A plant-hire firm supplies building sites, events and hospitals while their mains is off. It needs an enclosed diesel generator that stands outdoors on level ground, close to people. It must start when a remote contact closes and stop at once from a control outside. While it stands by, the site gives it 230 V to stay warm and charged.

The set is moved often, and one fitter services it from the ground. Liquid lost inside it must not reach the soil.

The maker is a mid-sized machine builder that cuts, folds, welds, machines, winds coils, paints and tests. Its suppliers offer engines, electrical gear, circuit boards, forgings, castings, mouldings, pressings, extrusions and rubber goods. It will build 200 sets a year.

| Need | Target or limit |
|---|---|
| Rated output | 330 kVA, power factor 0.8, 400/230 V, 50 Hz |
| Running time at 180 kW | 6 h or more on one filling |
| Size, running, doors shut | 4.3 m long, 1.65 m wide, 2.4 m high |
| Mass with full tank | 4.5 t at most |
| Crane | one hook, no spreader |
| Fork truck | tines 180 x 75 mm, 910 mm apart |
| Climbing | a 90 kg person can reach the hook point, and whatever they step on bears them |
| Weather | rain, -10 to 40 °C, IP23 |
| Noise | 75 dB(A) at 7 m |
| Service doors | open 90° or more |
| Liquid held after a pipe breaks | 350 L or more |
| Site cables | four single cores of 240 mm², 33 mm thick, M10 lugs, arriving low |

The designer's answer:

**What the load asks of the shaft**

1. **Rating.** 330 kVA at 400 V and power factor 0.8 is 264 kW and 476 A. Alternator losses are about 19 kW, so the shaft needs 283 kW / 157 rad/s = 1,800 N m. The drive is sized for 1,850 N m. The fan may need another 9 kW, so 290 kW would fall short of 264 + 19 + 9 = 292 kW. The engine is a bought 8.7 L six-cylinder turbo diesel of 300 kW at 40 °C. At 1,500 rpm, four poles give 50 Hz.

2. **One bearing in the alternator.** A two-bearing machine needs a second bracket, a flexible coupling and shaft alignment on a skid that is often moved. Instead, a cast adaptor centres the stator on the SAE 1 housing, and three 1.5 mm spring-steel discs bolt the rotor to the SAE 14 flywheel. Each of the eight M12 disc bolts transmits 1,850 / 0.219 / 8 = 1.06 kN. The crankshaft locates the rotor lengthwise, so the rear 6314 bearing floats on a wave washer. The air gap is 2 mm. A rotating exciter and rectifier feed the field, with no brushes to wear.

**Where air, heat and noise go**

3. **Air runs from rear to front.** It enters at the rear and sides, cools the alternator and engine, and is pushed through the charge cooler and radiator. It leaves through the roof. Drawing air in through the radiator would make the alternator breathe heated air. A bulkhead stops hot air returning. The inlets have 1,663 holes, 20 mm square: 0.67 m². At an estimated 5 m³/s that is 7.5 m/s. Lined hoods turn the air upward, and their floors are level with the lowest holes, so rain runs out.

4. **The silencer stands in the outlet room.** With lagging it is 500 mm thick. On the 1,970 mm roof it would reach 2,470 mm, over the limit. Inside, the outgoing air also carries its heat away. One upright and one lying bellows take the pipe's growth along both axes.

**Fuel under the floor**

5. **A flat tank between the skid rails.** A 450 L tank standing across the rear, 1.3 m wide and 1 m high, would be 350 mm long. It would fit the length limit but cover the rear grilles, a third of the inlet. The flat tank is 121 mm deep inside. The vent's dip tube stops filling at 408 L, leaving 11.5 mm of air. The pick-up ends 15 mm above the floor, clear of water and sludge, which leaves 56 L unused.

6. **The tank's lid is the floor of a bund.** Rails, rear member and a welded dam close it in; the dam is the lowest, 117 mm above the lid. That is 467 L gross, and about 440 L with the equipment standing in it. Each bearer has an air hole in its top: without it, air trapped under the four behind the dam would take another 78 L and leave about 360 L, only 3% over the need. Rain from the roof outlet falls ahead of the dam and drains away.

**One hook over a heavy rear end**

7. **A beam under the roof, with an offset eye.** Four skid eyes would need a spreader to keep the slings off the canopy. The centre of gravity is estimated 255 mm behind the middle. A beam there would need columns in the rear door openings, which begin at 185 mm. The columns therefore stand behind the step posts at 85 mm, and the eye reaches 170 mm aft. The design lift is 38.2 kN. Bending is 38.2 x 1.26 / 4 = 12 kN m, or 95 MPa in the 200 x 80 x 5 box section alone. The offset adds 6.5 kN m of twist, shared by both columns.

8. **Fork tunnels under the tank.** They are 212 mm wide and 91 mm high inside, at 910 mm centres, and run from side to side through the 5 mm rail webs. They lie evenly about the centre of gravity, 255 mm aft; about the step posts at 85 mm, the rear fork would carry 69% of the weight. The plug in the tank's left side is forward of both, out of a tine's way.

**Doors, steps and live parts**

9. **Canopy.** Folded 2 mm panels bolt together by their flanges, so a damaged one can be changed. Five doors open 105°. Each side has a post with six steps. The roof outlet is a grating: 1,000 N on four bars of 30 x 2 over 655 mm gives 136 MPa.

10. **Power path.** Copper bars of 30 x 10 carry 476 A at 1.6 A/mm², and 2.5 A/mm² beside an 11 mm hole. Where single-core cables pass through sheet steel, a slit joins the four holes, so no steel closes round one phase. Site cables enter through a low slot and rise through a closed shelf to the outgoing bars.

11. **Stopping.** A recessed button outside breaks the coil feed of the start and run relays. This works whatever the controller does.

**Making 200 a year**

- Skid, canopy, cabinet and guards: laser-cut and folded sheet, which needs no press tools. Parts need constant thickness and reliefs beside bends. The skid is S235; most of the canopy is DC01.
- Adaptor and end bracket: sand-cast iron, because their windows, ribs and flanges would need many welded pieces. Both have draft and machined registers; the bracket's web is 12 mm thick.
- Rotor fan: sand-cast A356, with tapered blades.
- Rotor shaft and hub: turned C45; the shaft's seats are ground.
- Cores: stacked electrical steel. The 356 mm rotor laminations come from the middles of the 360 mm stator bores.
- Coils: copper, wound and varnished.
- Linings: foam, cut flat and glued.

**Bought**

Engine, fan, radiator and charge cooler, mounts, air cleaner, bellows, hoses, batteries, circuit breaker, controller, relays, hinges, latches, seals, filler and grating.

**Order of assembly**

1. Weld and leak-test the tank before the rails hide its seams. Weld the skid round it and paint.
2. Fit batteries and cabinet.
3. Wind the stator, fit the adaptor, insert the rotor, then add end bracket, exciter and rectifier.
4. Join alternator and engine, and tighten the disc bolts through the adaptor's windows. Add belt guards and fan, then lower the pair onto its mounts.
5. Connect cables, then fit boots, terminal shield and breaker fascia.
6. Add cooling pack, fan guard, hoses and exhaust.
7. Bolt on lifting frame and side walls. Plug in the controller and screw on its fascia, then add end walls, grating, roofs, covers and doors.
8. Fill, weigh and engrave the mass on the rating plate, then test insulation, load steps and shutdowns.

**Check against the brief**

| Target | Verdict |
|---|---|
| 330 kVA | To be tested: load, estimated losses and fan need 264 + 19 + 9 = 292 kW of the engine's 300 kW. |
| 6 h at 180 kW | To be tested: at an estimated 48 L/h, 352 L last 7.3 h. A second skin that takes 10 mm leaves 315 L, or 6.6 h. |
| Size | Met: 3,850 mm long, limit 4,300; 1,470 mm over hinges, limit 1,650; about 2,095 mm with the rain cap open, limit 2,400. |
| 4.5 t | To be weighed: the design lift of 38.2 kN is 3.9 t. The specification says 3,490 kg dry, as estimated; fuel, oil and coolant add about 400 kg, which whoever chooses the crane must count. The rating plate gives the weighed mass with a full tank. |
| One hook | Provided; proof lift to be tested. |
| Fork tines | Fit met: 32 mm spare width, 16 mm spare height. Strength on the forks to be tested. |
| 90 kg person | To be tested. The grating's full bars are worked out above, but not its edge beside the tail pipe's cut-out, the roof sheets or the steps. |
| Rain, -10 to 40 °C, IP23 | Rain and temperature to be tested. IP23 is missed by the canopy: its 20 mm inlet holes, 20 mm rain drains in the front floor and 33 x 66 mm outlet mesh let through the 12.5 mm ball of the first digit. All three need a finer mesh, and the air flow through it has to be worked out. |
| 75 dB(A) | To be tested. |
| Doors 90° | Met by all five: 105°. |
| Service from the ground | Missed: the radiator cap is under a hatch in the 1,970 mm roof. A coolant filler must be brought within reach of a door. |
| 350 L held | To be tested with water: an estimated 440 L leaves 90 L to spare, which a forward lean of about 15 mm per metre would use up. |
| No liquid into the soil | Missed: a leak through the tank's bottom, or coolant blown forward, gets out. |
| Site cables | Fit met: grommets take 22 to 35 mm, and the bars take M10 lugs. The tight bend under the shelf, about four cable diameters, is to be tested. |
| Remote start, standby supply, outside stop | Provided; function to be tested. |
| 200 a year | Processes chosen for it; not costed. |

Weak spots, and what must change:

- At the full 264 kW only 300 - 292 = 8 kW remains for errors in the estimates. The 330 kVA rating depends on the load test. The cooling pack has still to be checked for the engine's heat at 40 °C.
- The tank has a single wall. The bund catches leaks above it, not one through the tank's bottom, nor coolant that the fan blows forward out of the radiator. The tank needs a second skin with a leak alarm; each 10 mm of depth this takes costs 37 L of the 64 L to spare for 6 h. How the drain, plugs, baffles and level sender suit the skin has to be worked out, and its mass comes on top of the 3,490 kg. The front floor must catch the coolant, and how to keep rain apart from it has to be worked out.

The model that follows has neither the second skin nor the catch for the coolant. Both, and the check of the cooling pack, the coolant filler and the finer mesh, must be settled before it is released.

design.py (build123d, millimetres) builds the pieces and their assembly, and ends with product, the parts list, where each made piece names the folder of its shop programs. Its other words: bodies: what moves as one, the first standing still; joins: how the copies of a body hold; joints: a tree, each at 0 in the pose drawn; stops: copies that meet at the end of a range; loops: pins that close a linkage; couples: gears, screws, belts and cables; order: each copy with the way it comes from, and how far; show: about six seconds of the product at work; carries: the load of its use; yearly: how many are made in a year; spec: the ratings, loads, sizes and flows of such a product; drives: what moves each axis; harnesses: wires and cables with their ends, holds and runs, cut to length. Part 1 of 8:

FILE: design.py
"""Enclosed diesel generator set: 330 kVA, 400 V, 50 Hz, 1500 rpm.

The radiator end (front) is -y, the control side (right) is +x.
Sections: sizes, features, pieces by module, layout in the order of assembly, assembly, product.
"""

from contextlib import contextmanager
from functools import cache
from math import acos, atan2, ceil, cos, degrees, radians, sin, sqrt, tan

from build123d import *


X, Y, Z = Vector(1, 0, 0), Vector(0, 1, 0), Vector(0, 0, 1)
LEFT, RIGHT, FRONT, REAR = -1, 1, -1, 1
BOTH = (-1, 1)
CUT = Mode.SUBTRACT

# ---------------------------------------------------------------- sizes
HALF_W, HALF_L, HEIGHT, SKID_H = 720, 1885, 1970, 400
RPM, TORQUE, VOLTS, PHASE_VOLTS, AMPS, HERTZ = 1500, 1850, 400, 230, 476, 50
FIELD_AMPS, ARMATURE_AMPS, EXCITER_AMPS, EXCITER_OHMS = 58, 47, 2.3, 22.6

# Skid
WEB_X, WEB_T, RUNNER_T, SKID_T = 655, 5, 6, 4
RAIL_W = HALF_W - WEB_X
CAP_H, END_MEMBER_H, END_MEMBER_W = 125, 215, 60
NOSE, NOSE_RISE, NOSE_TOP, NOSE_R, RUNNER_END = 40, 95, 330, 12, 1750
TOW_Y, TOW_Z, TOW_D = 1800, 50, 55
STIFFENER_W, STIFFENER_Y, STIFFENER_HOLE, STIFFENER_PITCH = 130, 1445, 50, 105
FORK_W, FORK_H, FORK_PITCH, FORK_SLOPE = 220, 95, 910, 24
TANK_RAIL_Y, TANK_RAIL_W = 1640, 50
BEARER_W, BEARER_TOP, BEARER_VENT_D = 200, 330, 20
PAD_L, PAD_W, PAD_T, PAD_PITCH = 170, 80, 20, 130
PAD_TOP = BEARER_TOP + PAD_T
SOCKET_D, SOCKET_L, G_HALF, G_PITCH = 32, 25, 20.955, 1.814  # pipe thread G1/2
TANK_DRAIN_Y, TANK_PLUG_Y, TANK_DRAIN_Z = 1100, -500, 140
DRAIN_ELBOW, VALVE_L, VALVE_BORE, VALVE_BALL, VALVE_STEM, VALVE_NECK, VALVE_SWING = (34, 0, 16), 52, 14, 23, 8, 20, 90
OIL_DRAIN_Y, WATER_DRAIN_Y, EARTH_YS, OUTLET_Z = -325, -510, (1035, 1215), 254

# Tank, 408 litres and 10% of room
TANK_T, TANK_HALF_W, TANK_Y0, TANK_Y1, FLOOR_Z = 3, 650, -1160, 1740, 228
TANK_Z = RUNNER_T + FORK_H
TANK_H = FLOOR_Z - TANK_T - TANK_Z
TANK_BAFFLE_YS = (-430, 290, 1040)
SUCTION_AT, RETURN_AT, SENDER_AT, VENT_AT = (450, 170), (450, 60), (570, 120), (560, 700)
PICKUP_GAP, BOTTOM_PLUG_AT, PORT_HOLE_D, DRAW_OFF_D, DRAW_OFF_WALL, DRAW_OFF_R = 15, (-580, 1710), 22, 30, 2.6, 33.5
FILLER_X, FILLER_D, FILLER_PITCH, FILLER_STUB_H = 540, 50, 4, 100
AIR_ROOM, BLEED_D, FILLER_DIP = 11.5, 1.5, 40  # under the lid
DAM_TOP, FLOOR_PLUG_AT = 345, (-580, 1785)

# Canopy
SKIN, FLANGE, LIP, LEDGE_LEG, BOLT_DEPTH = 2, 46, 20, 25, 26
BEND = 2 * SKIN
LIP_DEPTH = FLANGE + SKIN
WALL_TOP, ROOF_EDGE, ROOF_KNEE, ROOF_SCREW_Z = 1912, 1880, 1917, 1896
WALL_H, GABLE_H = WALL_TOP - SKID_H, HEIGHT - SKIN - SKID_H
POST_Y, POST_W, GUTTER_Z = 85, 200, 1890
DOOR_W, NARROW_W, PILLAR_W, BLANK_W = 690, 655, 220, 465
POST_Y0, POST_Y1 = POST_Y - POST_W / 2, POST_Y + POST_W / 2
BAY_Y0, BAY_Y1 = POST_Y0 - DOOR_W, POST_Y1 + DOOR_W
SEAM_Y = BAY_Y0 - BLANK_W
PILLAR_Y = POST_Y1 + NARROW_W + PILLAR_W / 2
CONTROL_Y = PILLAR_Y + (PILLAR_W + NARROW_W) / 2
DOOR_Z0, DOOR_Z1, CONTROL_Z1 = 545, 1640, 1595
SILL_H, DOOR_H, CONTROL_H = DOOR_Z0 - SKID_H, DOOR_Z1 - DOOR_Z0, CONTROL_Z1 - DOOR_Z0
STEP, STEP_R, STEP_Z, STEP_PITCH, STEP_COUNT = 145, 20, 575, 226, 6
COVER_W, COVER_GAP, COVER_LIP, COVER_SCREW_X, COVER_SCREW_INSET = 910, 3, 40, 432, 42
COVER_SLEEVE_D = 14
COVER_Z = {FRONT: (587, 1777), REAR: (545, 1826)}
CORNER_LEG = HALF_W - COVER_W / 2
SILL_BOLT_ZS, HEADER_BOLT_ZS, GABLE_BOLT_ZS, SEAM_BOLT_ZS = (490,), (1700, 1840), (1865, 1925), (490, 940, 1390, 1840)
FLOOR_BOLT_INSET, ROOF_BOLT_XS, ROOF_BOLT_DROP = 90, range(-600, 601, 300), 20
EAVE, ROOF_DROP = HALF_W + SKIN, HEIGHT - ROOF_KNEE
ROOF_FLANGE, ROOF_LAP, SPONGE_T, SPONGE_GAP = ROOF_DROP + 4, 9, 3, 2
GRATING_BAR, GRATING_CROSS_H, GRATING_PITCH, GRATING_BARS = (2, 30), 10, (33.3, 66.6), 39
GRATING_YS, GRATING_ROWS, FLAP_CELLS = (-293, 362), range(-4, 6), (3, 2)  # counted from the tail pipe
GRATING_W, GRATING_FOOT = (GRATING_BARS - 1) * GRATING_PITCH[0] + GRATING_BAR[0], 35
HATCH, HATCH_D, HATCH_SCREWS = (200, 180), 150, (85, 55)
ROOF_SCREW_YS = (
    *(-1865 + 224 * k for k in range(6)),
    *(y + 295 * k for y in (BAY_Y0 + DOOR_W / 2, BAY_Y1 - DOOR_W / 2) for k in (-1, 0, 1)),
    *(920 + 236 * k for k in range(5)),
)
LINING, LINING_INSET = 25, 30  # foam is cut to 25 thick

# Lifting frame: the set with a full tank stresses it to 80 MPa, and the eye to 100
COLUMN_T, COLUMN_DEPTH, COLUMN_FOOT_Z, GUTTER_H, LIFTED_NEWTONS = 5, 90, 350, 72, 38200
COLUMN_FOOT_T, COLUMN_FOOT_LAP, COLUMN_BOLT_YS, COLUMN_BOLT_INSET = 8, 140, (20, 150, 225, 355), 20
COLUMN_PAD_YS, COLUMN_PAD_T = (COLUMN_BOLT_YS[0] - COLUMN_BOLT_INSET, COLUMN_BOLT_YS[-1] + COLUMN_BOLT_INSET), COLUMN_DEPTH - RAIL_W
COLUMN_PAD_W, COLUMN_PAD_L = 60, COLUMN_PAD_YS[1] - COLUMN_PAD_YS[0]
BEAM_W, BEAM_H, BEAM_END_T, BEAM_BOLT_DROPS = 80, 200, 15, (30, 280)  # the bolts' heads lie between the steps
BEAM_L = 2 * (HALF_W - COLUMN_DEPTH - BEAM_END_T)
EYE_D, EYE_Z, EYE_R, EYE_T, EYE_HOOP = 30, 33, 45, 20, 30  # for a shackle of 6.5 t
EYE_Y = 255  # over the centre of gravity, with the tank full or empty; the fork tunnels lie evenly about it
WELL_HALF_W, WELL_YS = 200, (POST_Y1 - 2 * COLUMN_T, EYE_Y + 80)  # the shackle's pin, 114 long, goes in from either side

# Grilles: square holes, as columns and rows
MESH, MESH_PITCH, END_MESH_PITCH = 20, 30, 29
SIDE_GRILLE, SIDE_GRILLE_Y, SIDE_GRILLE_ZS = (27, 7), 1355, (643, 1070, 1497)
END_GRILLE, END_GRILLE_ZS = (26, 7), (712, 1119, 1526)
DOOR_GRILLE, DOOR_GRILLE_X, DOOR_GRILLE_Z = (15, 7), 75, 866
HEADER_GRILLE, HEADER_GRILLE_Z = (17, 5), 1755
HOOD_T, WALL_HOOD, DOOR_HOOD, HEADER_HOOD = 1.5, (820, 230, 170), (460, 230, 100), (520, 170, 100)
HOOD_RISE = (WALL_HOOD[1] - (SIDE_GRILLE[1] - 1) * MESH_PITCH - MESH) / 2 - HOOD_T  # of a hood's middle over its grille's

# Doors
DOOR_GAP, DOOR_DEPTH, DOOR_SWING = 4, 34, 105
HINGE_INSET, HINGE_PIN = 102, (2, -8)
HINGE_FRAME_SCREWS, HINGE_DOOR_SCREWS = ((-16, -22), (-16, 22)), ((22, -15), (22, 15), (56, 0))
NUT_PLATE_T = 3
LATCH_INSET, LATCH_PIVOT, LATCH_SWING, LATCH_EDGE = 90, (-35, 8), 35, -55
KEEPER, KEEPER_DEPTH, LATCH_CUTOUT, LATCH_SHIFT = (55, 40), LIP_DEPTH + SKIN, (93, 86), 11
LATCH_RIVETS = ((-46, -50), (-46, 50), (28, -50), (28, 50))
SEAL_W, SEAL_T = 16, 18
STAY_PIVOT, STAY_DEPTH, STAY_L, STAY_DROP, STAY_PIN = 160, 72, 330, 28, 6
WINDOW, WINDOW_Z, PANE_LAP = (300, 210), 1385, 15
CABLE_SLOT, CABLE_SLOT_Z = (330, 92), 474
STOP_Z, STOP_CUP_D, STOP_CUP_DEPTH, STOP_STROKE = 1385, 80, 40, 5
POCKET, POCKET_Z, POCKET_RIM, POCKET_TILT = (165, 225), 555, 16, 30
RATING_PLATE, RATING_PLATE_Z = (135, 130), 1535

# Engine, from the middle of its SAE face
FACE_Y, CRANK_Z, FOOT_DROP, MOUNT_H = 560, 760, 355, 55
SAE_BORE, SAE_CIRCLE, SAE_OD = 511.2, 530.2, 553  # SAE 1 housing
DISC_D, DISC_CIRCLE, DISC_SEAT = 466.7, 438.15, 25.4  # SAE 14 flywheel
BLOCK_Y0, BLOCK_Y1, DECK, HEAD_TOP, BORE_PITCH = -1160, -160, 400, 540, 140
BLOCK_MID = (BLOCK_Y0 + BLOCK_Y1) / 2
CYLINDER_YS = [BLOCK_MID + BORE_PITCH * (k - 2.5) for k in range(6)]
ENGINE_FOOT_YS, ENGINE_PAD_X, ENGINE_MOUNT_X, FOOT_T, FOOT_W = (-1200, -80), 280, 350, 12, 130
BELT_Y, BELT_W, BELT_T = -1262, 28, 5
CRANK_PULLEY, FAN_PULLEY, CHARGER_PULLEY = (0, 0, 100), (0, 260, 90), (-270, 190, 38)  # x, z, radius
COVER_Y, CHARGER_R = BLOCK_Y0 - 25, 75
BELT_GUARD_XS, BELT_GUARD_ZS, BELT_GUARD_L = (-362, 162), (-162, -53, 378), 133
GUARD_EARS, GUARD_EAR_T, GUARD_POST_ZS, GUARD_POST_X, GUARD_POST, GUARD_SCREW_Y = ((-235, 20), (-200, 335)), 10, (130, 310), 130, 20, 14
SHIELD_X, SHIELD_YS, SHIELD_ZS, SHIELD_BOLT_YS, SHIELD_FOOT = -420, (-1005, -630), (210, 520), (-982, -660), (-205, 180)
REAR_SHIELD_X, REAR_SHIELD_YS, REAR_SHIELD_Z, REAR_SHIELD_BOLT_YS = -262, (-505, -250), 425, (-470, -300)
FAN_D, FAN_FACE_Y, FAN_BLADES, FAN_PITCH = 760, -1395, 8, 28
TURBO_X, TURBO_Z, TURBINE_Y, COMPRESSOR_Y, RISER_Y, RISER_Z = -300, 330, -700, -560, -890, 620
CHARGE_X, CHARGE_Z, CHARGE_D, CHARGE_LEG, INTAKE_D, WATER_D, HOSE_WALL, HOSE_LAP = 445, 720, 75, 180, 100, 55, 5, 40
BEAD_D, BEAD_W, BOOST = CHARGE_D + 3, 4, 2.3  # hose beads; bar
WATER_OUT, WATER_IN, SUMP_DRAIN = (60, -1175, 660), (290, -1060, 130), (150, -885, -355)
FUEL_IN, FUEL_OUT = (300, -390, 215), (300, -500, 320)
OIL_SWITCH_AT, COOLANT_SWITCH_AT, HEATER_AT, ENGINE_EARTH = (-290, -800, 110), (110, -1172, 555), (140, -1010, 300), (-190, -310, -60)
SWITCH_L, HEATER_L, SENDER_H, ECU_AT, ECU_SOCKET = 32, 60, 32, (150, -800, 300), (62, 50, -40)
TAIL_D, TAIL_L, SMALL_HOSE_D, HOSE_GRIP, CLIP_INSET = 12, 30, 20, 0.5, 12
CLEANER_Y, CLEANER_Z, CLEANER_D, CLEANER_FOOT, HOUSING_TOP = 80, 610, 300, 165, 290

# Alternator: z along the shaft from the SAE face, y up
DISC_T, DISC_COUNT, HUB_D, HUB_CIRCLE, HUB_PILOT, HUB_END, HUB_SEAT = 1.5, 3, 190, 150, 110, 70, 90
HUB_Z = DISC_T * DISC_COUNT - DISC_SEAT
KEY_W, KEY_H, KEY_L, KEY_SINK, KEY_Z = 25, 14, 70, 9, 26
ADAPTOR_L, ADAPTOR_R, FAN_EYE_R, FAN_EYE_Z, OUTLET_ZS, OUTLET_ANGLE = 170, 250, 195, 150, (30, 140), 72
CAST_FLANGE, CAST_WEB, CAST_R, DRAFT, SPIGOT_L, SPIGOT_PLAY = 16, 12, 4, 1.5, 6, 0.1
FRAME_L, FRAME_R, FRAME_T, RING_D, RING_BORE, RING_T, RING_CIRCLE = 620, 295, 5, 606, 520, 18, 560
BACK_BAR, BACK_BARS, LEAD_WINDOW_ZS, LEAD_WINDOW_ANGLES = 20, 6, (660, 750), (52, 86)
FRAME_END, SHELL_L = ADAPTOR_L + FRAME_L, FRAME_L - 2 * RING_T
SCREEN_Z, SCREEN_W, SCREEN_GAP, SCREEN_SLOT, SCREEN_SCREW_ANGLES = sum(OUTLET_ZS) / 2, 120, 1, (46, 8), (5, 175)
SCREEN_SLOTS = [(s * 26, angle) for s in BOTH for angle in range(12, 169, 3)]
COWL_SCREW_ANGLES, WINDOW_R = range(45, 360, 90), 15
CORE_Z, CORE_L, STATOR_D, STATOR_BORE, AIR_GAP, CORE_SEAT = 300, 350, 540, 360, 2, 95
SLOTS, SLOT_W, SLOT_H, SLOT_LIP, SLOT_WEDGE_T, SLOT_WEDGE_OUT = 48, 13, 38, 1.5, 1.5, 10
SLOT_R = STATOR_BORE / 2 + SLOT_LIP
BACK_BAR_R = STATOR_D / 2 - 0.2
POLE_W, SHOE_W, SHOE_R, DAMPER_D, DAMPER_R, DAMPER_PITCH, DAMPER_T = 120, 200, 140, 10, 167, 12, 3
FIELD_YS, FIELD_FORMER, EXCITER_COIL_YS, EXCITER_FORMER = (81, SHOE_R), 10, (107, 125), 4
BEARING_Z, BEARING_BORE, BEARING_D, BEARING_W = 795, 70, 150, 35
BEARING_FLOAT, WAVE_WASHER_H, CIRCLIP_T, CIRCLIP_GROOVE, CAP_D, CAP_T, CAP_CIRCLE = 2, 4, 2.5, (67, 2.65), 200, 12, 176
COLLAR_D, NECK_D, LEAD_BORE, LEAD_SLOT, LEAD_SLOT_Z, LEAD_BUSH_L = 106, 82, 22, (60, 20), 735, 8
ROTOR_FAN_D, ROTOR_FAN_T, ROTOR_FAN_BOSS, ROTOR_FAN_BLADES = 440, 10, 156, 13
EXCITER_Z, EXCITER_L, EXCITER_D, ARMATURE_D, EXCITER_SEAT, EXCITER_POLES, EXCITER_POLE_W, EXCITER_CIRCLE = 880, 60, 300, 200, 60, 8, 36, 282
RECTIFIER_Z, RECTIFIER_SEAT, RECTIFIER_T, COWL_R, COWL_L = 975, 50, 20, 260, 235
CARRIER_D, SINK_T, SINK_BOLT_R, DIODE_R, DIODE_H, ARMATURE_LEAD_R, VARISTOR_D, VARISTOR_R = 190, 10, 40, 56, 24, 84, 26, 70
STATOR_HEAD_R, ARMATURE_HEAD, FIELD_BUILD, EXCITER_BUILD, LEAD_HOLE_R, BOARD_T = 240, 28, 35, 12, 123.5, 20
COIL_FLANK = POLE_W / 2 + FIELD_BUILD
FIELD_HEAD, FIELD_TAIL, LASHING_ANGLE, WHEEL_TURN = DAMPER_T + FIELD_FORMER + FIELD_BUILD, (40, 128), 10, 45  # the leads leave the shaft between two poles
SUPPORT_D, SUPPORT_X, HEAD_PAD_T, LINK_RING_D, LINK_RING_BORE, LINK_RING_W, LINK_RING_GAP, BOND_GAP = 18, 33, 3, 300, 280, 20, 8, 0.05
SUPPORT_Y, LINK_RING_Z = SHOE_R + HEAD_PAD_T + SUPPORT_D / 2, CORE_Z + CORE_L + FIELD_HEAD + LINK_RING_GAP
COIL_WEDGE_L, COIL_WEDGE_LEG, ARMATURE_HEAD_D, BAND_T, BAND_W = 240, SHOE_R - COIL_FLANK, 194, 1.5, 20
SHAFT_ENDS = (-15, RECTIFIER_Z + RECTIFIER_T + 3)
SHAFT_SEATS = [  # ground diameter with its interference, shoulder, open end
    (HUB_SEAT + 0.08, HUB_END, SHAFT_ENDS[0]),
    (CORE_SEAT + 0.08, CORE_Z, CORE_Z + CORE_L + 10),
    (BEARING_BORE + 0.02, BEARING_Z, BEARING_Z + BEARING_W + 10),
    (EXCITER_SEAT + 0.06, EXCITER_Z, RECTIFIER_Z),
    (RECTIFIER_SEAT + 0.08, RECTIFIER_Z, SHAFT_ENDS[1]),
]
BEARING_FLOOR, EXCITER_LEDGE, COWL_LAP = BEARING_Z + BEARING_W + WAVE_WASHER_H - FRAME_END, EXCITER_Z - FRAME_END, 24
BEARING_BOSS = BEARING_FLOOR + 8
ALTERNATOR_FOOT_Z, ALTERNATOR_MOUNT_X, SADDLE_PITCH, SOLE_T = 540, 310, 140, 15
BOX_HALF_W, BOX_Z, BOX_L, BOX_TOP, BOARD_Y, STUD_PITCH, BOX_GLAND_Y = 200, 585, 350, 520, 350, 70, 405
STATOR_TAILS = {"N": (66, 72), "L3": (58, 40), "L2": (66, 40), "L1": (74, 40)}  # angle, and how far behind the core
LEAD_CLEAT_ANGLE, LEAD_CLEAT_W, LEAD_CLEAT_L, LEAD_CLEAT_T, LEAD_CLEAT_HOLE, EXCITER_LEAD_AT = 66, 120, 115, 10, 23, (-40, 92)
CLEAT_SEAT, CLEAT_SEAT_T, CLEAT_SEAT_Z, CLEAT_SCREW_X, EDGE_STRIP_T, EDGE_STRIP_LAP = (70, 20), 8, 638, 25, 1.5, 8
REGULATOR, REGULATOR_T, REGULATOR_HOLES, REGULATOR_Y = (140, 100), 1.6, (120, 80), 450

# Cooling pack: from its front face, on the pads
PACK_Y, PACK_DEPTH, PACK_HALF_W, PACK_H, PACK_T, PACK_FLANGE, PACK_FOOT_T, PACK_FOOT_X = SEAM_Y + BEND, 220, 490, 1345, 4, 45, 8, 535
PACK_TIE_ZS, PACK_TIE_H = (40, 1315), 30
MATRIX_Z, MATRIX_H = CRANK_Z + FAN_PULLEY[1] - PAD_TOP, 1060
TOP_NECK, BOTTOM_NECK, PACK_DRAIN, PACK_CAP = (60, 290, 1255), (440, 290, 90), (340, 250, 65), (200, 80)
HATCH_AT, CAP_NECK_H = (PACK_CAP[0], PACK_Y + PACK_CAP[1]), 270
CHARGE_NECK_Y, SHROUD_DEPTH, FAN_RING_D, FAN_RING_L, GUARD_HALF, GUARD_DEPTH = 370, 90, 784, 70, 400, 90
GUARD_SLOT, GUARD_PITCH = 8, 10.5  # ISO 13857 asks 20 behind such a slot; the blades are 26 away
GUARD_SLOT_L, GUARD_WEB, GUARD_RIM, GUARD_HUB_R, GUARD_RIB, GUARD_RIB_X = 62, 4, 14, 53, (4, 16), 64

# Exhaust
PIPE_D, PIPE_WALL, ELBOW_R, PIPE_Z, PIPE_FLANGE, PIPE_FLANGE_T, PIPE_BOLTS, GASKET_T = 130, 2, 190, 1800, 160, 10, 124, 2
SILENCER_Y, SILENCER_Z, SILENCER_D, SILENCER_L, SILENCER_T, SILENCER_FOOT_X = -1540, 660, 450, 1000, 1.5, 350
INLET_Z, TAIL_Z, PIPE_DIP, TAIL_STAY_Z, LAGGING_D = 1000, 1935, 120, 1760, 176
PIPE_STAY_Z, STAY_T, JACKET_T, BELLOWS_JACKET_D, RISER_D, WRAP_GAP = 1590, 3, 25, 190, 104, 15
TRANSFER_DROP, SILENCER_BAFFLE_X, WEEP_D = 110, 130, 6
DIFFUSER_L, DIFFUSER_HOLE, DIFFUSER_HOLES, DIFFUSER_PITCH = 300, 16, (12, 8), 32

# Cabinet: x across its back, y toward the door, z up from its floor
CABINET_X, CABINET_W, CABINET_D, CABINET_H, CABINET_LIP = 390, 620, 240, 1130, 30
BREAKER_Z, BREAKER_W, BREAKER_H, BREAKER_PITCH, TERMINAL_Z, TOGGLE_SWING = 525, 185, 255, 45, 113, 30
PLATE_Y, BAR_LIFT, BAR_W, BAR_T, BAR_PITCH, BAR_END, SUPPORT_Z, TRANSFORMER_Z = 122, 30, 30, 10, 70, 335, 250, 215
BAR_HOLE, BAR_HOLE_INSETS = 11, (15, 45)  # bar end 30
LOAD_BAR_END, LOAD_SUPPORT_Z, PLATE_BOLT_ZS = 255, 180, (-180, 230)
BAR_HOLE_ZS, LOAD_HOLE_ZS = ([end - inset for inset in BAR_HOLE_INSETS] for end in (BAR_END, LOAD_BAR_END))
SHELF_Z, SHELF_FLANGE, GROMMET_HOLE, CLEAT_D, CLEAT_Z = 190, 20, 50.5, 12, 106  # a load cable of 33 bends at four diameters under the shelf
SHELF_GLAND, CABINET_BOLT_X, CABINET_BOLT_YS = (-275, 100, SHELF_Z, 25), 288, (25, 210)
FRONT_RAIL_X, FRONT_RAIL_Y, FRONT_RAIL_Z, FRONT_RAIL_L, FRONT_RAIL_SCREWS, BRACKET_T = 210, 187.5, 690, 125, (-5, 45), 3
RAIL_Z, RAIL_L, EARTH_BAR_Z, CONTROLLER, CONTROLLER_CUTOUT = 950, 556, 80, (240, 181), (220, 160)
POLE, WAY, STRIP_WAYS, CLAMP_Y = 17.5, 5.2, 27, 15
SITE_WAYS, SITE_RAIL_AT, SITE_RAIL_L, SITE_GLANDS = 6, (245, SKIN, 290), 70, [(x, 110, SHELF_Z, 20) for x in (215, 260)]
TAP_Z, TAP_FUSE_D, TAP_FUSE_L, BAR_BOOT_TOP, BOOT_GRIP = 274, 22, 60, 410, 1.5
TIE_H, TIE_W, TIE_T, TIE_FOOT, BRIDGE_L, LOOM_BAR_L, PLATE_BAR_L, LOOM_ZS, PLATE_LOOM_Z = 12, 12, 2, 26, 30, 530, 300, (835, 1065), 155
FUSE_AT, FUSE_STUDS, FUSE_H, LOOM_EARTH, LOOM_D, LOOM_PITCH = (-140, -310, 345), 30, 14, (-140, -450, 330), 17, 60
SOCKETS = {"Superseal 2": (14, 13, 12), "Deutsch 4": (15.5, 16, 14), "pluggable 5.08 16": (81.3, 15, 8), "pluggable 5.08 12": (61, 15, 8)}
FASCIA_W, FASCIA_ZS = 606, (SHELF_Z - SHELF_FLANGE, 370, 760, CABINET_H)
CONTROLLER_Z, DISPLAY, DISPLAY_AT = 977, (110, 58), (-28, 38)
BATTERY, BATTERY_AT, TRAY_H = (175, 353, 190), (-420, 770), 50
PLUS, MINUS = 1, -1
POST_DS, POST_AT, POST_H, CLAMP_STUD = {PLUS: 19.5, MINUS: 17.9}, (55, BATTERY[1] / 2 - 28, BATTERY[2] - 22), 17, (0, 23, 25)
CLAMP, CLAMP_SHIFT, PINCH_Y, PINCH_L, BOOT_T, BOOT_LIP, BOOT_H, BOOT_SNOUT = (28, 50), 10, -12, 38, 2, 0.8, 40, (20, 24)
ISOLATOR_X, ISOLATOR_Z, ISOLATOR_D, ISOLATOR_DEPTH, ISOLATOR_STUDS, ISOLATOR_SWING = -560, 270, 56, 45, 30, 90
LUG_T, LUG_D, LUG_L, GLAND_BORES, EARTH_BOSS = 7, 29, 70, {16: 6.9, 20: 12, 25: 16.6, 40: 26.5}, 25
SLIT = 4  # between the holes of single-core cables
FRAME_EARTH, BEARER_EARTH_XS, BEARER_EARTH_Z, SOUNDER_AT, SOUNDER_L = (330, 1045), (330, 440), 285, (220, 820), 20
DOOR_EARTH, SILL_EARTH = (75, SKIN, 290), (75, LIP_DEPTH + SKIN, 12)  # from the hinge jamb, the face and the sill

# Fasteners: pitch, clearance hole, across flats, head height, nut height
METRIC = {
    4: (0.7, 4.5, 7, 2.8, 3.2),
    5: (0.8, 5.5, 8, 3.5, 4.7),
    6: (1, 6.6, 10, 4, 5.2),
    8: (1.25, 9, 13, 5.3, 6.8),
    10: (1.5, 11, 16, 6.4, 8.4),
    12: (1.75, 13.5, 18, 7.5, 10.8),
    16: (2, 17.5, 24, 10, 14.8),
}
CLINCH = {6: (8.7, 11, 4)}  # shank, body, height
WASHERS = {  # bore, outside, thickness
    "Washer M6": (6.4, 12, 1.6),
    "Washer M8": (8.4, 16, 1.6),
    "Large washer M12": (13, 37, 3),
    "Conical washer M6": (6.4, 14, 1.5),
    "Conical washer M10": (10.5, 23, 2.5),
    "Conical washer M12": (13, 29, 3),
}
STANDOFF_D, STANDOFF_L, WELD_STUD_L, WELD_FLANGE = 7.1, 10, 16, 1


# ---------------------------------------------------------------- features
def polar(radius, angle):
    return radius * cos(radians(angle)), radius * sin(radians(angle))


def outline(points, r=0):
    """A polygon. A third number gives that corner a radius of its own."""
    with BuildSketch() as sketch:
        Polygon(*(corner[:2] for corner in points), align=None)
        if r:
            fillet(sketch.vertices(), r)
        for x, y, *own in points:
            if own:
                fillet(sketch.vertices().sort_by_distance((x, y, 0))[0], *own)
    return sketch.sketch


def oblong(w, h, at=((0, 0),), r=0):
    with BuildSketch() as sketch, Locations(*at):
        RectangleRounded(w, h, r) if r else Rectangle(w, h)
    return sketch.sketch


def discs(d, at=((0, 0),), bore=0):
    with BuildSketch() as sketch, Locations(*at):
        Circle(d / 2)
        if bore:
            Circle(bore / 2, mode=CUT)
    return sketch.sketch


def grille(count, at, pitch=MESH_PITCH):
    with BuildSketch() as sketch, Locations(*at), GridLocations(pitch, MESH_PITCH, *count):
        Rectangle(MESH, MESH)
    return sketch.sketch


def guard_slots(xs, ys, spared=()):
    """A guard's slots over a rectangle, lying along x: 71% of it is open. spared: circles of (x, y, radius) that stay whole."""
    columns, rows = ceil((xs[1] - xs[0] + GUARD_WEB) / (GUARD_SLOT_L + GUARD_WEB)), int((ys[1] - ys[0] - GUARD_SLOT) / GUARD_PITCH) + 1
    pitch = (xs[1] - xs[0] + GUARD_WEB) // columns
    length = pitch - GUARD_WEB

    def clear(x, y):
        return all(Vector(max(abs(x - a) - length / 2, 0), max(abs(y - b) - GUARD_SLOT / 2, 0)).length >= r for a, b, r in spared)

    places = [(sum(xs) / 2 + pitch * (i - (columns - 1) / 2), sum(ys) / 2 + GUARD_PITCH * (j - (rows - 1) / 2)) for i in range(columns) for j in range(rows)]
    return oblong(length, GUARD_SLOT, [at for at in places if clear(*at)])


@cache
def section(path, t, r=None):
    """Cross-section of folded sheet: the metal lies left of the path, and each bend has the inner radius r."""
    r = r or t
    points = [Vector(p) for p in path]
    ways = [(b - a).normalized() for a, b in zip(points, points[1:])]
    left = [Z.cross(way) for way in ways]
    mitres = [left[0], *((m + n) / (1 + m.dot(n)) for m, n in zip(left, left[1:])), left[-1]]
    far = [p + m * t for p, m in zip(points, mitres)]
    with BuildSketch() as sketch:
        Polygon(*points, *far[::-1], align=None)
        for p, q, a, b in zip(points[1:], far[1:], ways, ways[1:]):
            outer, inner = (p, q) if a.cross(b).Z > 0 else (q, p)
            fillet(sketch.vertices().sort_by_distance(inner)[0], r)
            fillet(sketch.vertices().sort_by_distance(outer)[0], r + t)
    return sketch.sketch


def hat(span, rise, foot, t):
    half = span / 2
    return section(((-half - foot, 0), (-half, 0), (-half, rise), (half, rise), (half, 0), (half + foot, 0)), t)


def prism(sketch, axis, start, end, mode=Mode.ADD):
    """Extrudes a sketch along an axis. Its coordinates are (y, z) along X, (x, z) along Y and (x, y) along Z."""
    plane = Plane.YZ if axis is X else Plane.XZ if axis is Y else Plane.XY
    extrude(Pos(axis * min(start, end)) * plane.location * sketch, amount=abs(end - start), dir=axis, mode=mode)


def block(xs, ys, zs, mode=Mode.ADD, r=0):
    with BuildPart() as box:
        with Locations(tuple(sum(span) / 2 for span in (xs, ys, zs))):
            Box(*(abs(b - a) for a, b in (xs, ys, zs)))
        if r:
            fillet(box.edges(), r)
    add(box.part, mode=mode)


def rod(start, way, length, d, mode=Mode.ADD):
    with Locations(Plane(origin=start, z_dir=way)):
        Cylinder(d / 2, length, align=(Align.CENTER, Align.CENTER, Align.MIN), mode=mode)


def turned(profile, at=(0, 0, 0), way=Z, mode=Mode.ADD, r=0):
    """Revolves a closed profile of (radius, height)."""
    frame = Plane(origin=at, z_dir=way).location * Plane.XZ.location
    revolve(frame * outline(profile, r), Axis(at, way), mode=mode)


def sector(radii, zs, angles, r):
    """A window in a round wall about z, with corners of the radius r."""
    with BuildPart() as part:
        cut = outline([(radii[0], zs[0]), (radii[1], zs[0]), (radii[1], zs[1]), (radii[0], zs[1])])
        revolve(Rot(0, 0, angles[0]) * Plane.XZ.location * cut, Axis.Z, angles[1] - angles[0])
        fillet([edge for edge in part.edges().filter_by(GeomType.LINE) if abs((edge % 0).Z) < 0.5], r)
    return part.part


def swept(points, radius, d, bore=0, mode=Mode.ADD):
    """A round bar or tube along straights and bends."""
    with BuildLine() as route:
        FilletPolyline(*points, radius=radius)
    start = Plane(origin=points[0], z_dir=Vector(points[1]) - Vector(points[0]))
    sweep(start.location * discs(d, bore=bore), route.wire(), mode=mode)


def hexagon(flats, z0, z1, mode=Mode.ADD):
    with BuildSketch() as sketch:
        RegularPolygon(flats / 2, 6, major_radius=False)
    prism(sketch.sketch, Z, z0, z1, mode)


def fold(a, b, out, up, depth, lip=0, t=SKIN):
    """A flange on the edge a to b of a sheet's outer face, folded toward up; a lip turns outward (+) or inward (-)."""
    run = Vector(b) - Vector(a)
    path = ((-2 * t - 1, 0), (0, 0), (0, depth), (lip, depth))[: 4 if lip else 3]
    extrude(Plane(origin=a, x_dir=out, z_dir=out.cross(up)).location * section(path, t), amount=run.length, dir=run.normalized())


def tray(w, h, depth=FLANGE, t=SKIN, sides="LRBT"):
    """A panel with its face on y = 0, centred in x, from z = 0 up, with flanges toward +y (left, right, bottom, top)."""
    x0, x1 = -w / 2 + 2 * t * ("L" in sides), w / 2 - 2 * t * ("R" in sides)
    z0, z1 = 2 * t * ("B" in sides), h - 2 * t * ("T" in sides)
    block((x0, x1), (0, t), (z0, z1))
    edges = {
        "L": ((-w / 2, 0, z0), (-w / 2, 0, z1), -X),
        "R": ((w / 2, 0, z0), (w / 2, 0, z1), X),
        "B": ((x0, 0, 0), (x1, 0, 0), -Z),
        "T": ((x0, 0, h), (x1, 0, h), Z),
    }
    for side in sides:
        fold(*edges[side], Y, depth, t=t)


def screw_holes(piece):
    """The clearance and tapped holes for the fasteners that the layout puts through this piece."""
    drills = [Solid.make_cylinder(d / 2, length, Plane(origin=start, z_dir=way)) for start, way, length, d, _ in sorted(HOLES[piece])]
    add(drills, mode=CUT)


def socket_holes(piece):
    """The mouths for the plugs that the layout puts on this piece."""
    for at, out, row, (w, h, depth) in MOUTHS[piece]:
        mouth = Plane(origin=at, x_dir=row, z_dir=out).location
        extrude(mouth * oblong(w + 0.4, h + 0.4), amount=-depth, mode=CUT)
        extrude(mouth * Pos(0, 0, -depth) * oblong(w - 4, 1), amount=depth - 1)  # the row of contacts


def flat(sketch, t, piece=None):
    """A flat piece on z = 0."""
    with BuildPart() as part:
        prism(sketch, Z, 0, t)
        if piece:
            screw_holes(piece)
    return part.part


def tube(d, wall, length):
    return flat(discs(d, bore=d - 2 * wall), length)


# ---------------------------------------------------------------- skid and tank
def rail_web(sockets):
    tip, cap_z = HALF_L + NOSE - RUNNER_T, SKID_H - CAP_H
    mitre = RUNNER_T * tan(radians(22.5))
    end = [(HALF_L + NOSE - NOSE_RISE - mitre, RUNNER_T), (tip, NOSE_RISE + mitre), (tip, cap_z), (HALF_L - SKID_T, cap_z), (HALF_L - SKID_T, SKID_H)]
    with BuildPart() as part:
        with BuildSketch(Plane.YZ) as sketch:
            Polygon(*end, *[(-y, z) for y, z in end[::-1]], align=None)
            fillet(sketch.vertices().filter_by_position(Axis.Y, 0, cap_z / 2), NOSE_R)
            with Locations((-TOW_Y, TOW_Z), (TOW_Y, TOW_Z)):
                Circle(TOW_D / 2, mode=CUT)
            with Locations((EYE_Y, 0)), GridLocations(FORK_PITCH, 0, 2, 1):
                RectangleRounded(FORK_W, 2 * TANK_Z, 2 * SKID_T, mode=CUT)
            with Locations(*sockets):
                Circle(SOCKET_D / 2 + 0.1, mode=CUT)
        extrude(amount=WEB_T / 2, both=True)
    return part.part


def make_left_web():
    return rail_web([(TANK_DRAIN_Y, TANK_DRAIN_Z), (TANK_PLUG_Y, TANK_DRAIN_Z)])


def make_right_web():
    return rail_web([(OIL_DRAIN_Y, OUTLET_Z), (WATER_DRAIN_Y, OUTLET_Z)])


def rail_cap(piece):
    """A channel that closes the top of the web to a box; the canopy screws into it."""
    leg = RAIL_W - WEB_T
    with BuildPart() as part:
        prism(section(((-leg, -CAP_H), (0, -CAP_H), (0, 0), (-leg, 0)), SKID_T), Y, SKID_T - HALF_L, HALF_L - SKID_T)
        screw_holes(piece)
    return part.part


def make_left_cap():
    return rail_cap("Left cap")


def make_right_cap():
    return rail_cap("Right cap")


def make_runner():
    return flat(oblong(RAIL_W, 2 * RUNNER_END), RUNNER_T)


def make_nose_strap():
    tip = HALF_L + NOSE - RUNNER_END
    with BuildPart() as part:
        path = ((0, 0), (tip - NOSE_RISE, 0), (tip, NOSE_RISE), (tip, NOSE_TOP), (tip - NOSE, NOSE_TOP))
        prism(section(path, RUNNER_T, NOSE_R), X, -RAIL_W / 2, RAIL_W / 2)
    return part.part


def make_stiffener():
    h, half, depth = SKID_H - CAP_H - RUNNER_T, STIFFENER_W / 2, RAIL_W - WEB_T
    with BuildPart() as part:
        prism(section(((-half, depth), (-half, 2), (half, 2), (half, depth)), SKID_T), Z, 0, h)
        prism(discs(STIFFENER_HOLE, [(0, (h + s * STIFFENER_PITCH) / 2) for s in BOTH]), Y, 0, 10, CUT)
        prism(discs(100, [(0, -28), (0, h + 28)]), Y, 0, 10, CUT)  # scallops that let water out
    return part.part


def make_fork_tunnel():
    half, knee = FORK_W / 2, FORK_H - 3 * SKID_T
    with BuildPart() as part:
        prism(section(((half, 0), (half, FORK_H), (-half, FORK_H), (-half, 0)), SKID_T), X, -HALF_W, HALF_W)
        for s in BOTH:
            mouth = [(HALF_W, 0), (HALF_W, FORK_H), (HALF_W - FORK_SLOPE, FORK_H), (HALF_W - FORK_SLOPE, knee)]
            prism(outline([(s * x, z) for x, z in mouth]), Y, -half, half, CUT)
    return part.part


def make_tank_rail():
    """The channel under the tank's rear end."""
    with BuildPart() as part:
        prism(section(((TANK_RAIL_W, FORK_H), (0, FORK_H), (0, 0), (TANK_RAIL_W, 0)), SKID_T), X, -WEB_X, WEB_X)
    return part.part


def make_end_member():
    with BuildPart() as part:
        tray(2 * WEB_X, END_MEMBER_H, END_MEMBER_W, SKID_T, "BT")
        for s in BOTH:  # ears that close the rail caps, with a relief beside the bend
            block((s * WEB_X, s * HALF_W), (0, SKID_T), (END_MEMBER_H - CAP_H, END_MEMBER_H))
            block((s * WEB_X, s * (WEB_X + SKID_T)), (0, SKID_T), (END_MEMBER_H - 10, END_MEMBER_H), CUT)
        screw_holes("End member")
    return part.part


def make_tank_trough():
    with BuildPart() as part:
        prism(section(((-TANK_HALF_W, TANK_H), (-TANK_HALF_W, 0), (TANK_HALF_W, 0), (TANK_HALF_W, TANK_H)), TANK_T), Y, TANK_Y0, TANK_Y1)
        prism(discs(SOCKET_D + 0.2, [(y, TANK_DRAIN_Z - TANK_Z) for y in (TANK_DRAIN_Y, TANK_PLUG_Y)]), X, -TANK_HALF_W, 0, CUT)
        prism(discs(PORT_HOLE_D, [BOTTOM_PLUG_AT]), Z, 0, TANK_T, CUT)
    return part.part


def tank_wall(openings=0):
    with BuildPart() as part:
        with BuildSketch(Plane.XZ) as sketch:
            Rectangle(2 * (TANK_HALF_W - TANK_T), TANK_H - TANK_T, align=(Align.CENTER, Align.MIN))
            fillet(sketch.vertices().group_by(Axis.Y)[0], TANK_T)
            if openings:  # fuel passes below, air above
                with Locations((0, (TANK_H - TANK_T) / 2)), GridLocations(300, TANK_H - TANK_T, openings, 2):
                    Circle(35, mode=CUT)
        extrude(amount=TANK_T / 2, both=True)
    return part.part


def make_tank_end():
    return tank_wall()


def make_tank_baffle():
    return tank_wall(4)


def make_tank_lid():
    """Also the floor of the engine room, which the rails, the rear member and the dam make a bund."""
    with BuildPart() as part:
        block((-WEB_X, WEB_X), (SEAM_Y, HALF_L - SKID_T), (-TANK_T, 0))
        prism(discs(PORT_HOLE_D, [SUCTION_AT, RETURN_AT, SENDER_AT, VENT_AT, FLOOR_PLUG_AT]), Z, -TANK_T, 0, CUT)
        prism(discs(FILLER_D + 0.2, [(FILLER_X, PILLAR_Y)]), Z, -TANK_T, 0, CUT)
    return part.part


def make_floor_dam():
    """Welded tight from rail to rail: spills stay behind it, and the rain before it. The bulkhead laps over its front."""
    h = DAM_TOP - FLOOR_Z
    return flat(oblong(2 * WEB_X, h, [(0, h / 2)]), TANK_T)


def make_front_floor():
    with BuildPart() as part:
        block((-WEB_X, WEB_X), (0, HALF_L - SKID_T + SEAM_Y), (-TANK_T, 0))
        prism(discs(20, [(x, 60) for x in (-550, 0, 550)]), Z, -TANK_T, 0, CUT)  # rain drains
    return part.part


def floor_channel(w, h, length):
    with BuildPart() as part:
        prism(section(((w / 2, 0), (w / 2, h), (-w / 2, h), (-w / 2, 0)), SKID_T), X, -length / 2, length / 2)
        prism(discs(40, [(s * length / 4, 0) for s in BOTH]), Y, -w, w, CUT)  # spills run through
    return part.part


def make_bearer():
    """Air leaves by the hole in its top, so that a spill fills it."""
    h = BEARER_TOP - FLOOR_Z
    with BuildPart() as part:
        add(floor_channel(BEARER_W, h, 2 * WEB_X))
        prism(discs(BEARER_VENT_D), Z, 0, h, CUT)
    return part.part


def make_plinth():
    """All walls of the cabinet stand on it; one end is notched over the alternator's bearer."""
    bearer = CONTROL_Y - FACE_Y - ALTERNATOR_FOOT_Z - BEARER_W / 2
    with BuildPart() as part:
        add(floor_channel(CABINET_D + 4 * SKID_T, SKID_H - FLOOR_Z, CABINET_W))
        block((bearer, CABINET_W), (-CABINET_D, CABINET_D), (0, BEARER_TOP - FLOOR_Z), CUT)
        screw_holes("Plinth")
    return part.part


def make_tapped_pad():
    with BuildPart() as part:
        prism(oblong(PAD_W, PAD_L), Z, -PAD_T, 0)
        with GridLocations(0, PAD_PITCH, 1, 2):
            Hole(6)
    return part.part


def make_weld_socket():
    return flat(discs(SOCKET_D, bore=G_HALF), SOCKET_L)


def make_earth_boss():
    return flat(discs(EARTH_BOSS, bore=10), EARTH_BOSS)


def make_filler_stub():
    """Ends under the level of a full tank, so that no air leaves by it."""
    return tube(FILLER_D, PIPE_WALL, FILLER_STUB_H + TANK_T + FILLER_DIP)


def make_hose_tail():
    with BuildPart() as part:
        rod((0, 0, 0), -Z, 14, G_HALF)
        hexagon(27, 0, 10)
        rod((0, 0, 10), Z, TAIL_L, TAIL_D)
        Hole(4.5)
    return part.part


def make_dip_tube():
    """Ends well above the floor, where water and sludge settle."""
    with BuildPart() as part:
        add(make_hose_tail())
        prism(discs(TAIL_D, bore=9), Z, -14, TANK_Z + TANK_T + PICKUP_GAP - SOCKET_TOP)
    return part.part


def pipe_bend(d, bore, radius):
    with BuildPart() as part:
        revolve(discs(d, [(0, radius)], bore), Axis.X, 90)
    return part.part


def make_draw_off_bend():
    """Inside the tank, from the drain valve's socket down to the floor: the valve lets out the bottom layer first."""
    return pipe_bend(DRAW_OFF_D, DRAW_OFF_D - 2 * DRAW_OFF_WALL, DRAW_OFF_R)


def make_level_sender():
    with BuildPart() as part:
        turned([(0, -135), (5, -135), (5, -100), (9, -100), (9, -70), (5, -70), (5, -14), (G_HALF / 2, -14), (G_HALF / 2, 0), (0, 0)])
        hexagon(30, 0, 10)
        rod((0, 0, 10), Z, SENDER_H - 10, 50)
        socket_holes("Level sender")
    return part.part


def make_tank_vent():
    """At 408 litres the fuel shuts its dip tube, rises in the filler and trips the nozzle. The bleed hole lets the air above give way as the fuel warms."""
    foot = -SOCKET_L - TANK_T - AIR_ROOM
    with BuildPart() as part:
        turned([(0, foot), (7.5, foot), (7.5, -14), (G_HALF / 2, -14), (G_HALF / 2, 0), (9, 0), (9, 380), (22, 380), (22, 405), (0, 410)])
        hexagon(27, 0, 10)
        rod((0, 0, foot), Z, 396 - foot, 12, CUT)
        rod((-22, 0, 390), X, 44, 6, CUT)
        rod((0, 0, TANK_T - SOCKET_L), X, 10, BLEED_D, CUT)
    return part.part


def make_drain_plug():
    with BuildPart() as part:
        rod((0, 0, 0), -Z, 10, G_HALF)
        rod((0, 0, 0), Z, 3, 26)
        hexagon(19, 3, 13)
    return part.part


def make_drain_elbow():
    corner, end = (0, 0, DRAIN_ELBOW[2]), Vector(DRAIN_ELBOW) + X * 12
    with BuildPart() as part:
        swept([(0, 0, 0), corner, DRAIN_ELBOW], 14, 25)
        rod((0, 0, 0), -Z, 12, G_HALF)
        rod(end, -X, 12, G_HALF)
        swept([(0, 0, -12), corner, end], 14, VALVE_BORE, mode=CUT)
    return part.part


def make_drain_valve():
    """z along the flow, y toward the handle. A quarter of the neck is cut away for the handle's stop."""
    middle = Z * VALVE_L / 2
    with BuildPart() as part:
        hexagon(26, 0, VALVE_L)
        rod(middle - Z * 14, Z, 28, 32)
        rod(middle, Y, VALVE_NECK, 18)
        block((-2, 10), (VALVE_NECK - 3, VALVE_NECK), (middle.Z - 10, middle.Z + 2), CUT)
        rod((0, 0, 0), Z, VALVE_L, VALVE_BORE, CUT)
        for s in BOTH:
            rod(middle * (1 + s), -Z * s, 13, G_HALF, CUT)
        with Locations(Plane(origin=middle, z_dir=Y)):
            Sphere(VALVE_BALL / 2 + 0.05, mode=CUT)
        rod(middle, Y, VALVE_NECK, VALVE_STEM + 0.1, CUT)
    return part.part


def make_drain_valve_ball():
    """With its stem and wing handle; the bore and the wings lie along x."""
    with BuildPart() as part:
        Sphere(VALVE_BALL / 2, rotation=(0, 0, 90))
        rod((0, 0, 0), Z, VALVE_NECK + 1, VALVE_STEM)
        rod((0, 0, VALVE_NECK + 0.5), Z, 8, 16)
        block((0, 7.5), (-2, 2), (VALVE_NECK - 2.5, VALVE_NECK + 1))
        wings = [(x * s, VALVE_NECK + z) for s in BOTH for x, z in ((7, 1), (28, 3), (28, 15), (18, 15), (7, 7))[::s]]
        prism(outline(wings, 2), Y, -2, 2)
        rod((-VALVE_BALL, 0, 0), X, 2 * VALVE_BALL, VALVE_BORE, CUT)
    return part.part

# ---------------------------------------------------------------- canopy
# A wall piece has its face on y = 0, y inward, and x to the right as seen from outside.
def jamb(w, hand, top=DOOR_Z1):
    """The lip on a panel's upright flange that a door seal lies on."""
    fold((hand * w / 2, 0, SILL_H + 1), (hand * w / 2, 0, top - SKID_H - 1), X * hand, Y, LIP_DEPTH, LIP)


def lintel(w, z, out):
    """The same lip along a sill or header."""
    half = w / 2 - LIP - 2
    fold((-half, 0, z), (half, 0, z), out, Y, LIP_DEPTH, LIP)


def corner_length(side, end):
    return HALF_L + SEAM_Y if end == FRONT else HALF_L - (BAY_Y1 if side == LEFT else CONTROL_Y + NARROW_W / 2)


def corner_panel(piece, side, end):
    """One sheet round the corner: x along the end wall, y along the side wall."""
    length, leg, knee = corner_length(side, end), CORNER_LEG, ROOF_KNEE - SKID_H - 1.5
    with BuildPart() as part:
        prism(section(((0, length - BEND), (0, 0), (leg - BEND, 0)), SKIN), Z, BEND, WALL_H - BEND)
        gable = [(BEND, WALL_H - BEND), (leg - BEND, WALL_H - BEND), (leg - BEND, GABLE_H - BEND), (GABLE_H - BEND - knee, GABLE_H - BEND), (BEND, knee + BEND)]
        prism(outline(gable), Y, 0, SKIN)
        fold((BEND, 0, 0), (leg - BEND, 0, 0), -Z, Y, FLANGE)
        fold((0, BEND, 0), (0, length - BEND, 0), -Z, X, FLANGE)
        mitre = [(BEND, BEND), (BEND + SKIN, BEND), (60 + SKIN, 60), (60, 60 + SKIN), (BEND, BEND + SKIN)]
        prism(outline(mitre), Z, 0, SKIN, CUT)
        fold((0, 2 * BEND, WALL_H), (0, length - BEND, WALL_H), Z, X, FLANGE)
        fold((56, 0, GABLE_H), (leg - BEND, 0, GABLE_H), Z, Y, FLANGE)
        fold((leg, 0, BEND), (leg, 0, GABLE_H - BEND), X, Y, FLANGE)
        fold((0, length, BEND), (0, length, WALL_H - BEND), Y, X, FLANGE)
        if side != end:
            mirror(about=Plane.YZ, mode=Mode.REPLACE)
        screw_holes(piece)
        if (side, end) == (LEFT, REAR):
            prism(grille(SIDE_GRILLE, [(HALF_L - SIDE_GRILLE_Y, z - SKID_H) for z in SIDE_GRILLE_ZS]), X, -BEND, BEND, CUT)
    return part.part


def make_front_left_corner():
    return corner_panel("Front left corner", LEFT, FRONT)


def make_front_right_corner():
    return corner_panel("Front right corner", RIGHT, FRONT)


def make_rear_left_corner():
    return corner_panel("Rear left corner", LEFT, REAR)


def make_rear_right_corner():
    return corner_panel("Rear right corner", RIGHT, REAR)


def ledge(lip, opening, piece=None):
    """An angle that is spot-welded inside a corner's flange, for a cover or a door seal to lie on; x runs into the opening."""
    back = LIP_DEPTH + SKIN
    with BuildPart() as part:
        prism(section(((lip, back), (-BEND, back), (-BEND, back - LEDGE_LEG)), SKIN), Z, 1 - opening / 2, opening / 2 - 1)
        if piece:
            screw_holes(piece)
    return part.part


def make_front_cover_ledge():
    return ledge(COVER_LIP, cover_size(FRONT)[1], "Front cover ledge")


def make_rear_cover_ledge():
    return ledge(COVER_LIP, cover_size(REAR)[1], "Rear cover ledge")


def make_left_rear_door_ledge():
    return ledge(LIP, DOOR_H)


def make_control_door_ledge():
    return ledge(LIP, CONTROL_H)


def blank_panel(piece, side):
    with BuildPart() as part:
        tray(BLANK_W, WALL_H)
        jamb(BLANK_W, side)
        screw_holes(piece)
    return part.part


def make_left_panel():
    return blank_panel("Left panel", LEFT)


def make_right_panel():
    return blank_panel("Right panel", RIGHT)


def make_step_post():
    with BuildPart() as part:
        tray(POST_W, GUTTER_Z - COLUMN_T - SKID_H, sides="LR")
        for hand in BOTH:
            jamb(POST_W, hand)
        with BuildSketch(mode=Mode.PRIVATE) as step:
            Rectangle(STEP, STEP)
            fillet(step.vertices().group_by(Axis.Y)[-1], STEP_R)
            fillet(step.vertices().group_by(Axis.Y)[0], 4)
        with BuildSketch(Plane.XZ), Locations(*[(0, STEP_Z - SKID_H + STEP_PITCH * k) for k in range(STEP_COUNT)]):
            add(step.sketch)
        extrude(amount=-SKIN, mode=CUT)
        screw_holes("Step post")
    return part.part


def make_pillar():
    with BuildPart() as part:
        tray(PILLAR_W, WALL_H)
        jamb(PILLAR_W, LEFT)
        jamb(PILLAR_W, RIGHT, CONTROL_Z1)
        prism(discs(STOP_CUP_D + 1, [(0, STOP_Z - SKID_H)]), Y, 0, SKIN, CUT)
        prism(oblong(*(size - 2 * POCKET_RIM + 1 for size in POCKET), [(0, POCKET_Z - SKID_H)]), Y, 0, SKIN, CUT)
        screw_holes("Pillar")
    return part.part


def sill(piece, w, slot=False):
    with BuildPart() as part:
        tray(w, SILL_H)
        lintel(w, SILL_H, Z)
        if slot:
            with BuildSketch(Plane.XZ), Locations((0, CABLE_SLOT_Z - SKID_H)):
                SlotOverall(*CABLE_SLOT)
            extrude(amount=-SKIN, mode=CUT)
        screw_holes(piece)
    return part.part


def make_sill():
    return sill("Sill", DOOR_W)


def make_narrow_sill():
    return sill("Narrow sill", NARROW_W)


def make_control_sill():
    return sill("Control sill", NARROW_W, slot=True)


def header(piece, w, z0=DOOR_Z1):
    with BuildPart() as part:
        tray(w, WALL_TOP - z0)
        lintel(w, 0, -Z)
        screw_holes(piece)
        if z0 == DOOR_Z1:
            prism(grille(HEADER_GRILLE, [(0, HEADER_GRILLE_Z - z0)]), Y, -1, BEND, CUT)
    return part.part


def make_header():
    return header("Header", DOOR_W)


def make_narrow_header():
    return header("Narrow header", NARROW_W)


def make_control_header():
    return header("Control header", NARROW_W, CONTROL_Z1)


def end_rail(piece, h):
    with BuildPart() as part:
        tray(COVER_W, h)
        screw_holes(piece)
    return part.part


def make_front_sill():
    return end_rail("Front sill", COVER_Z[FRONT][0] - SKID_H)


def make_rear_sill():
    return end_rail("Rear sill", COVER_Z[REAR][0] - SKID_H)


def make_front_header():
    return end_rail("Front header", HEIGHT - SKIN - COVER_Z[FRONT][1])


def make_rear_header():
    return end_rail("Rear header", HEIGHT - SKIN - COVER_Z[REAR][1])


def cover_size(end):
    return COVER_W - 2 * COVER_GAP, COVER_Z[end][1] - COVER_Z[end][0] - 2 * COVER_GAP


def make_front_cover():
    with BuildPart() as part:
        tray(*cover_size(FRONT), LIP_DEPTH)
        screw_holes("Front cover")
    return part.part
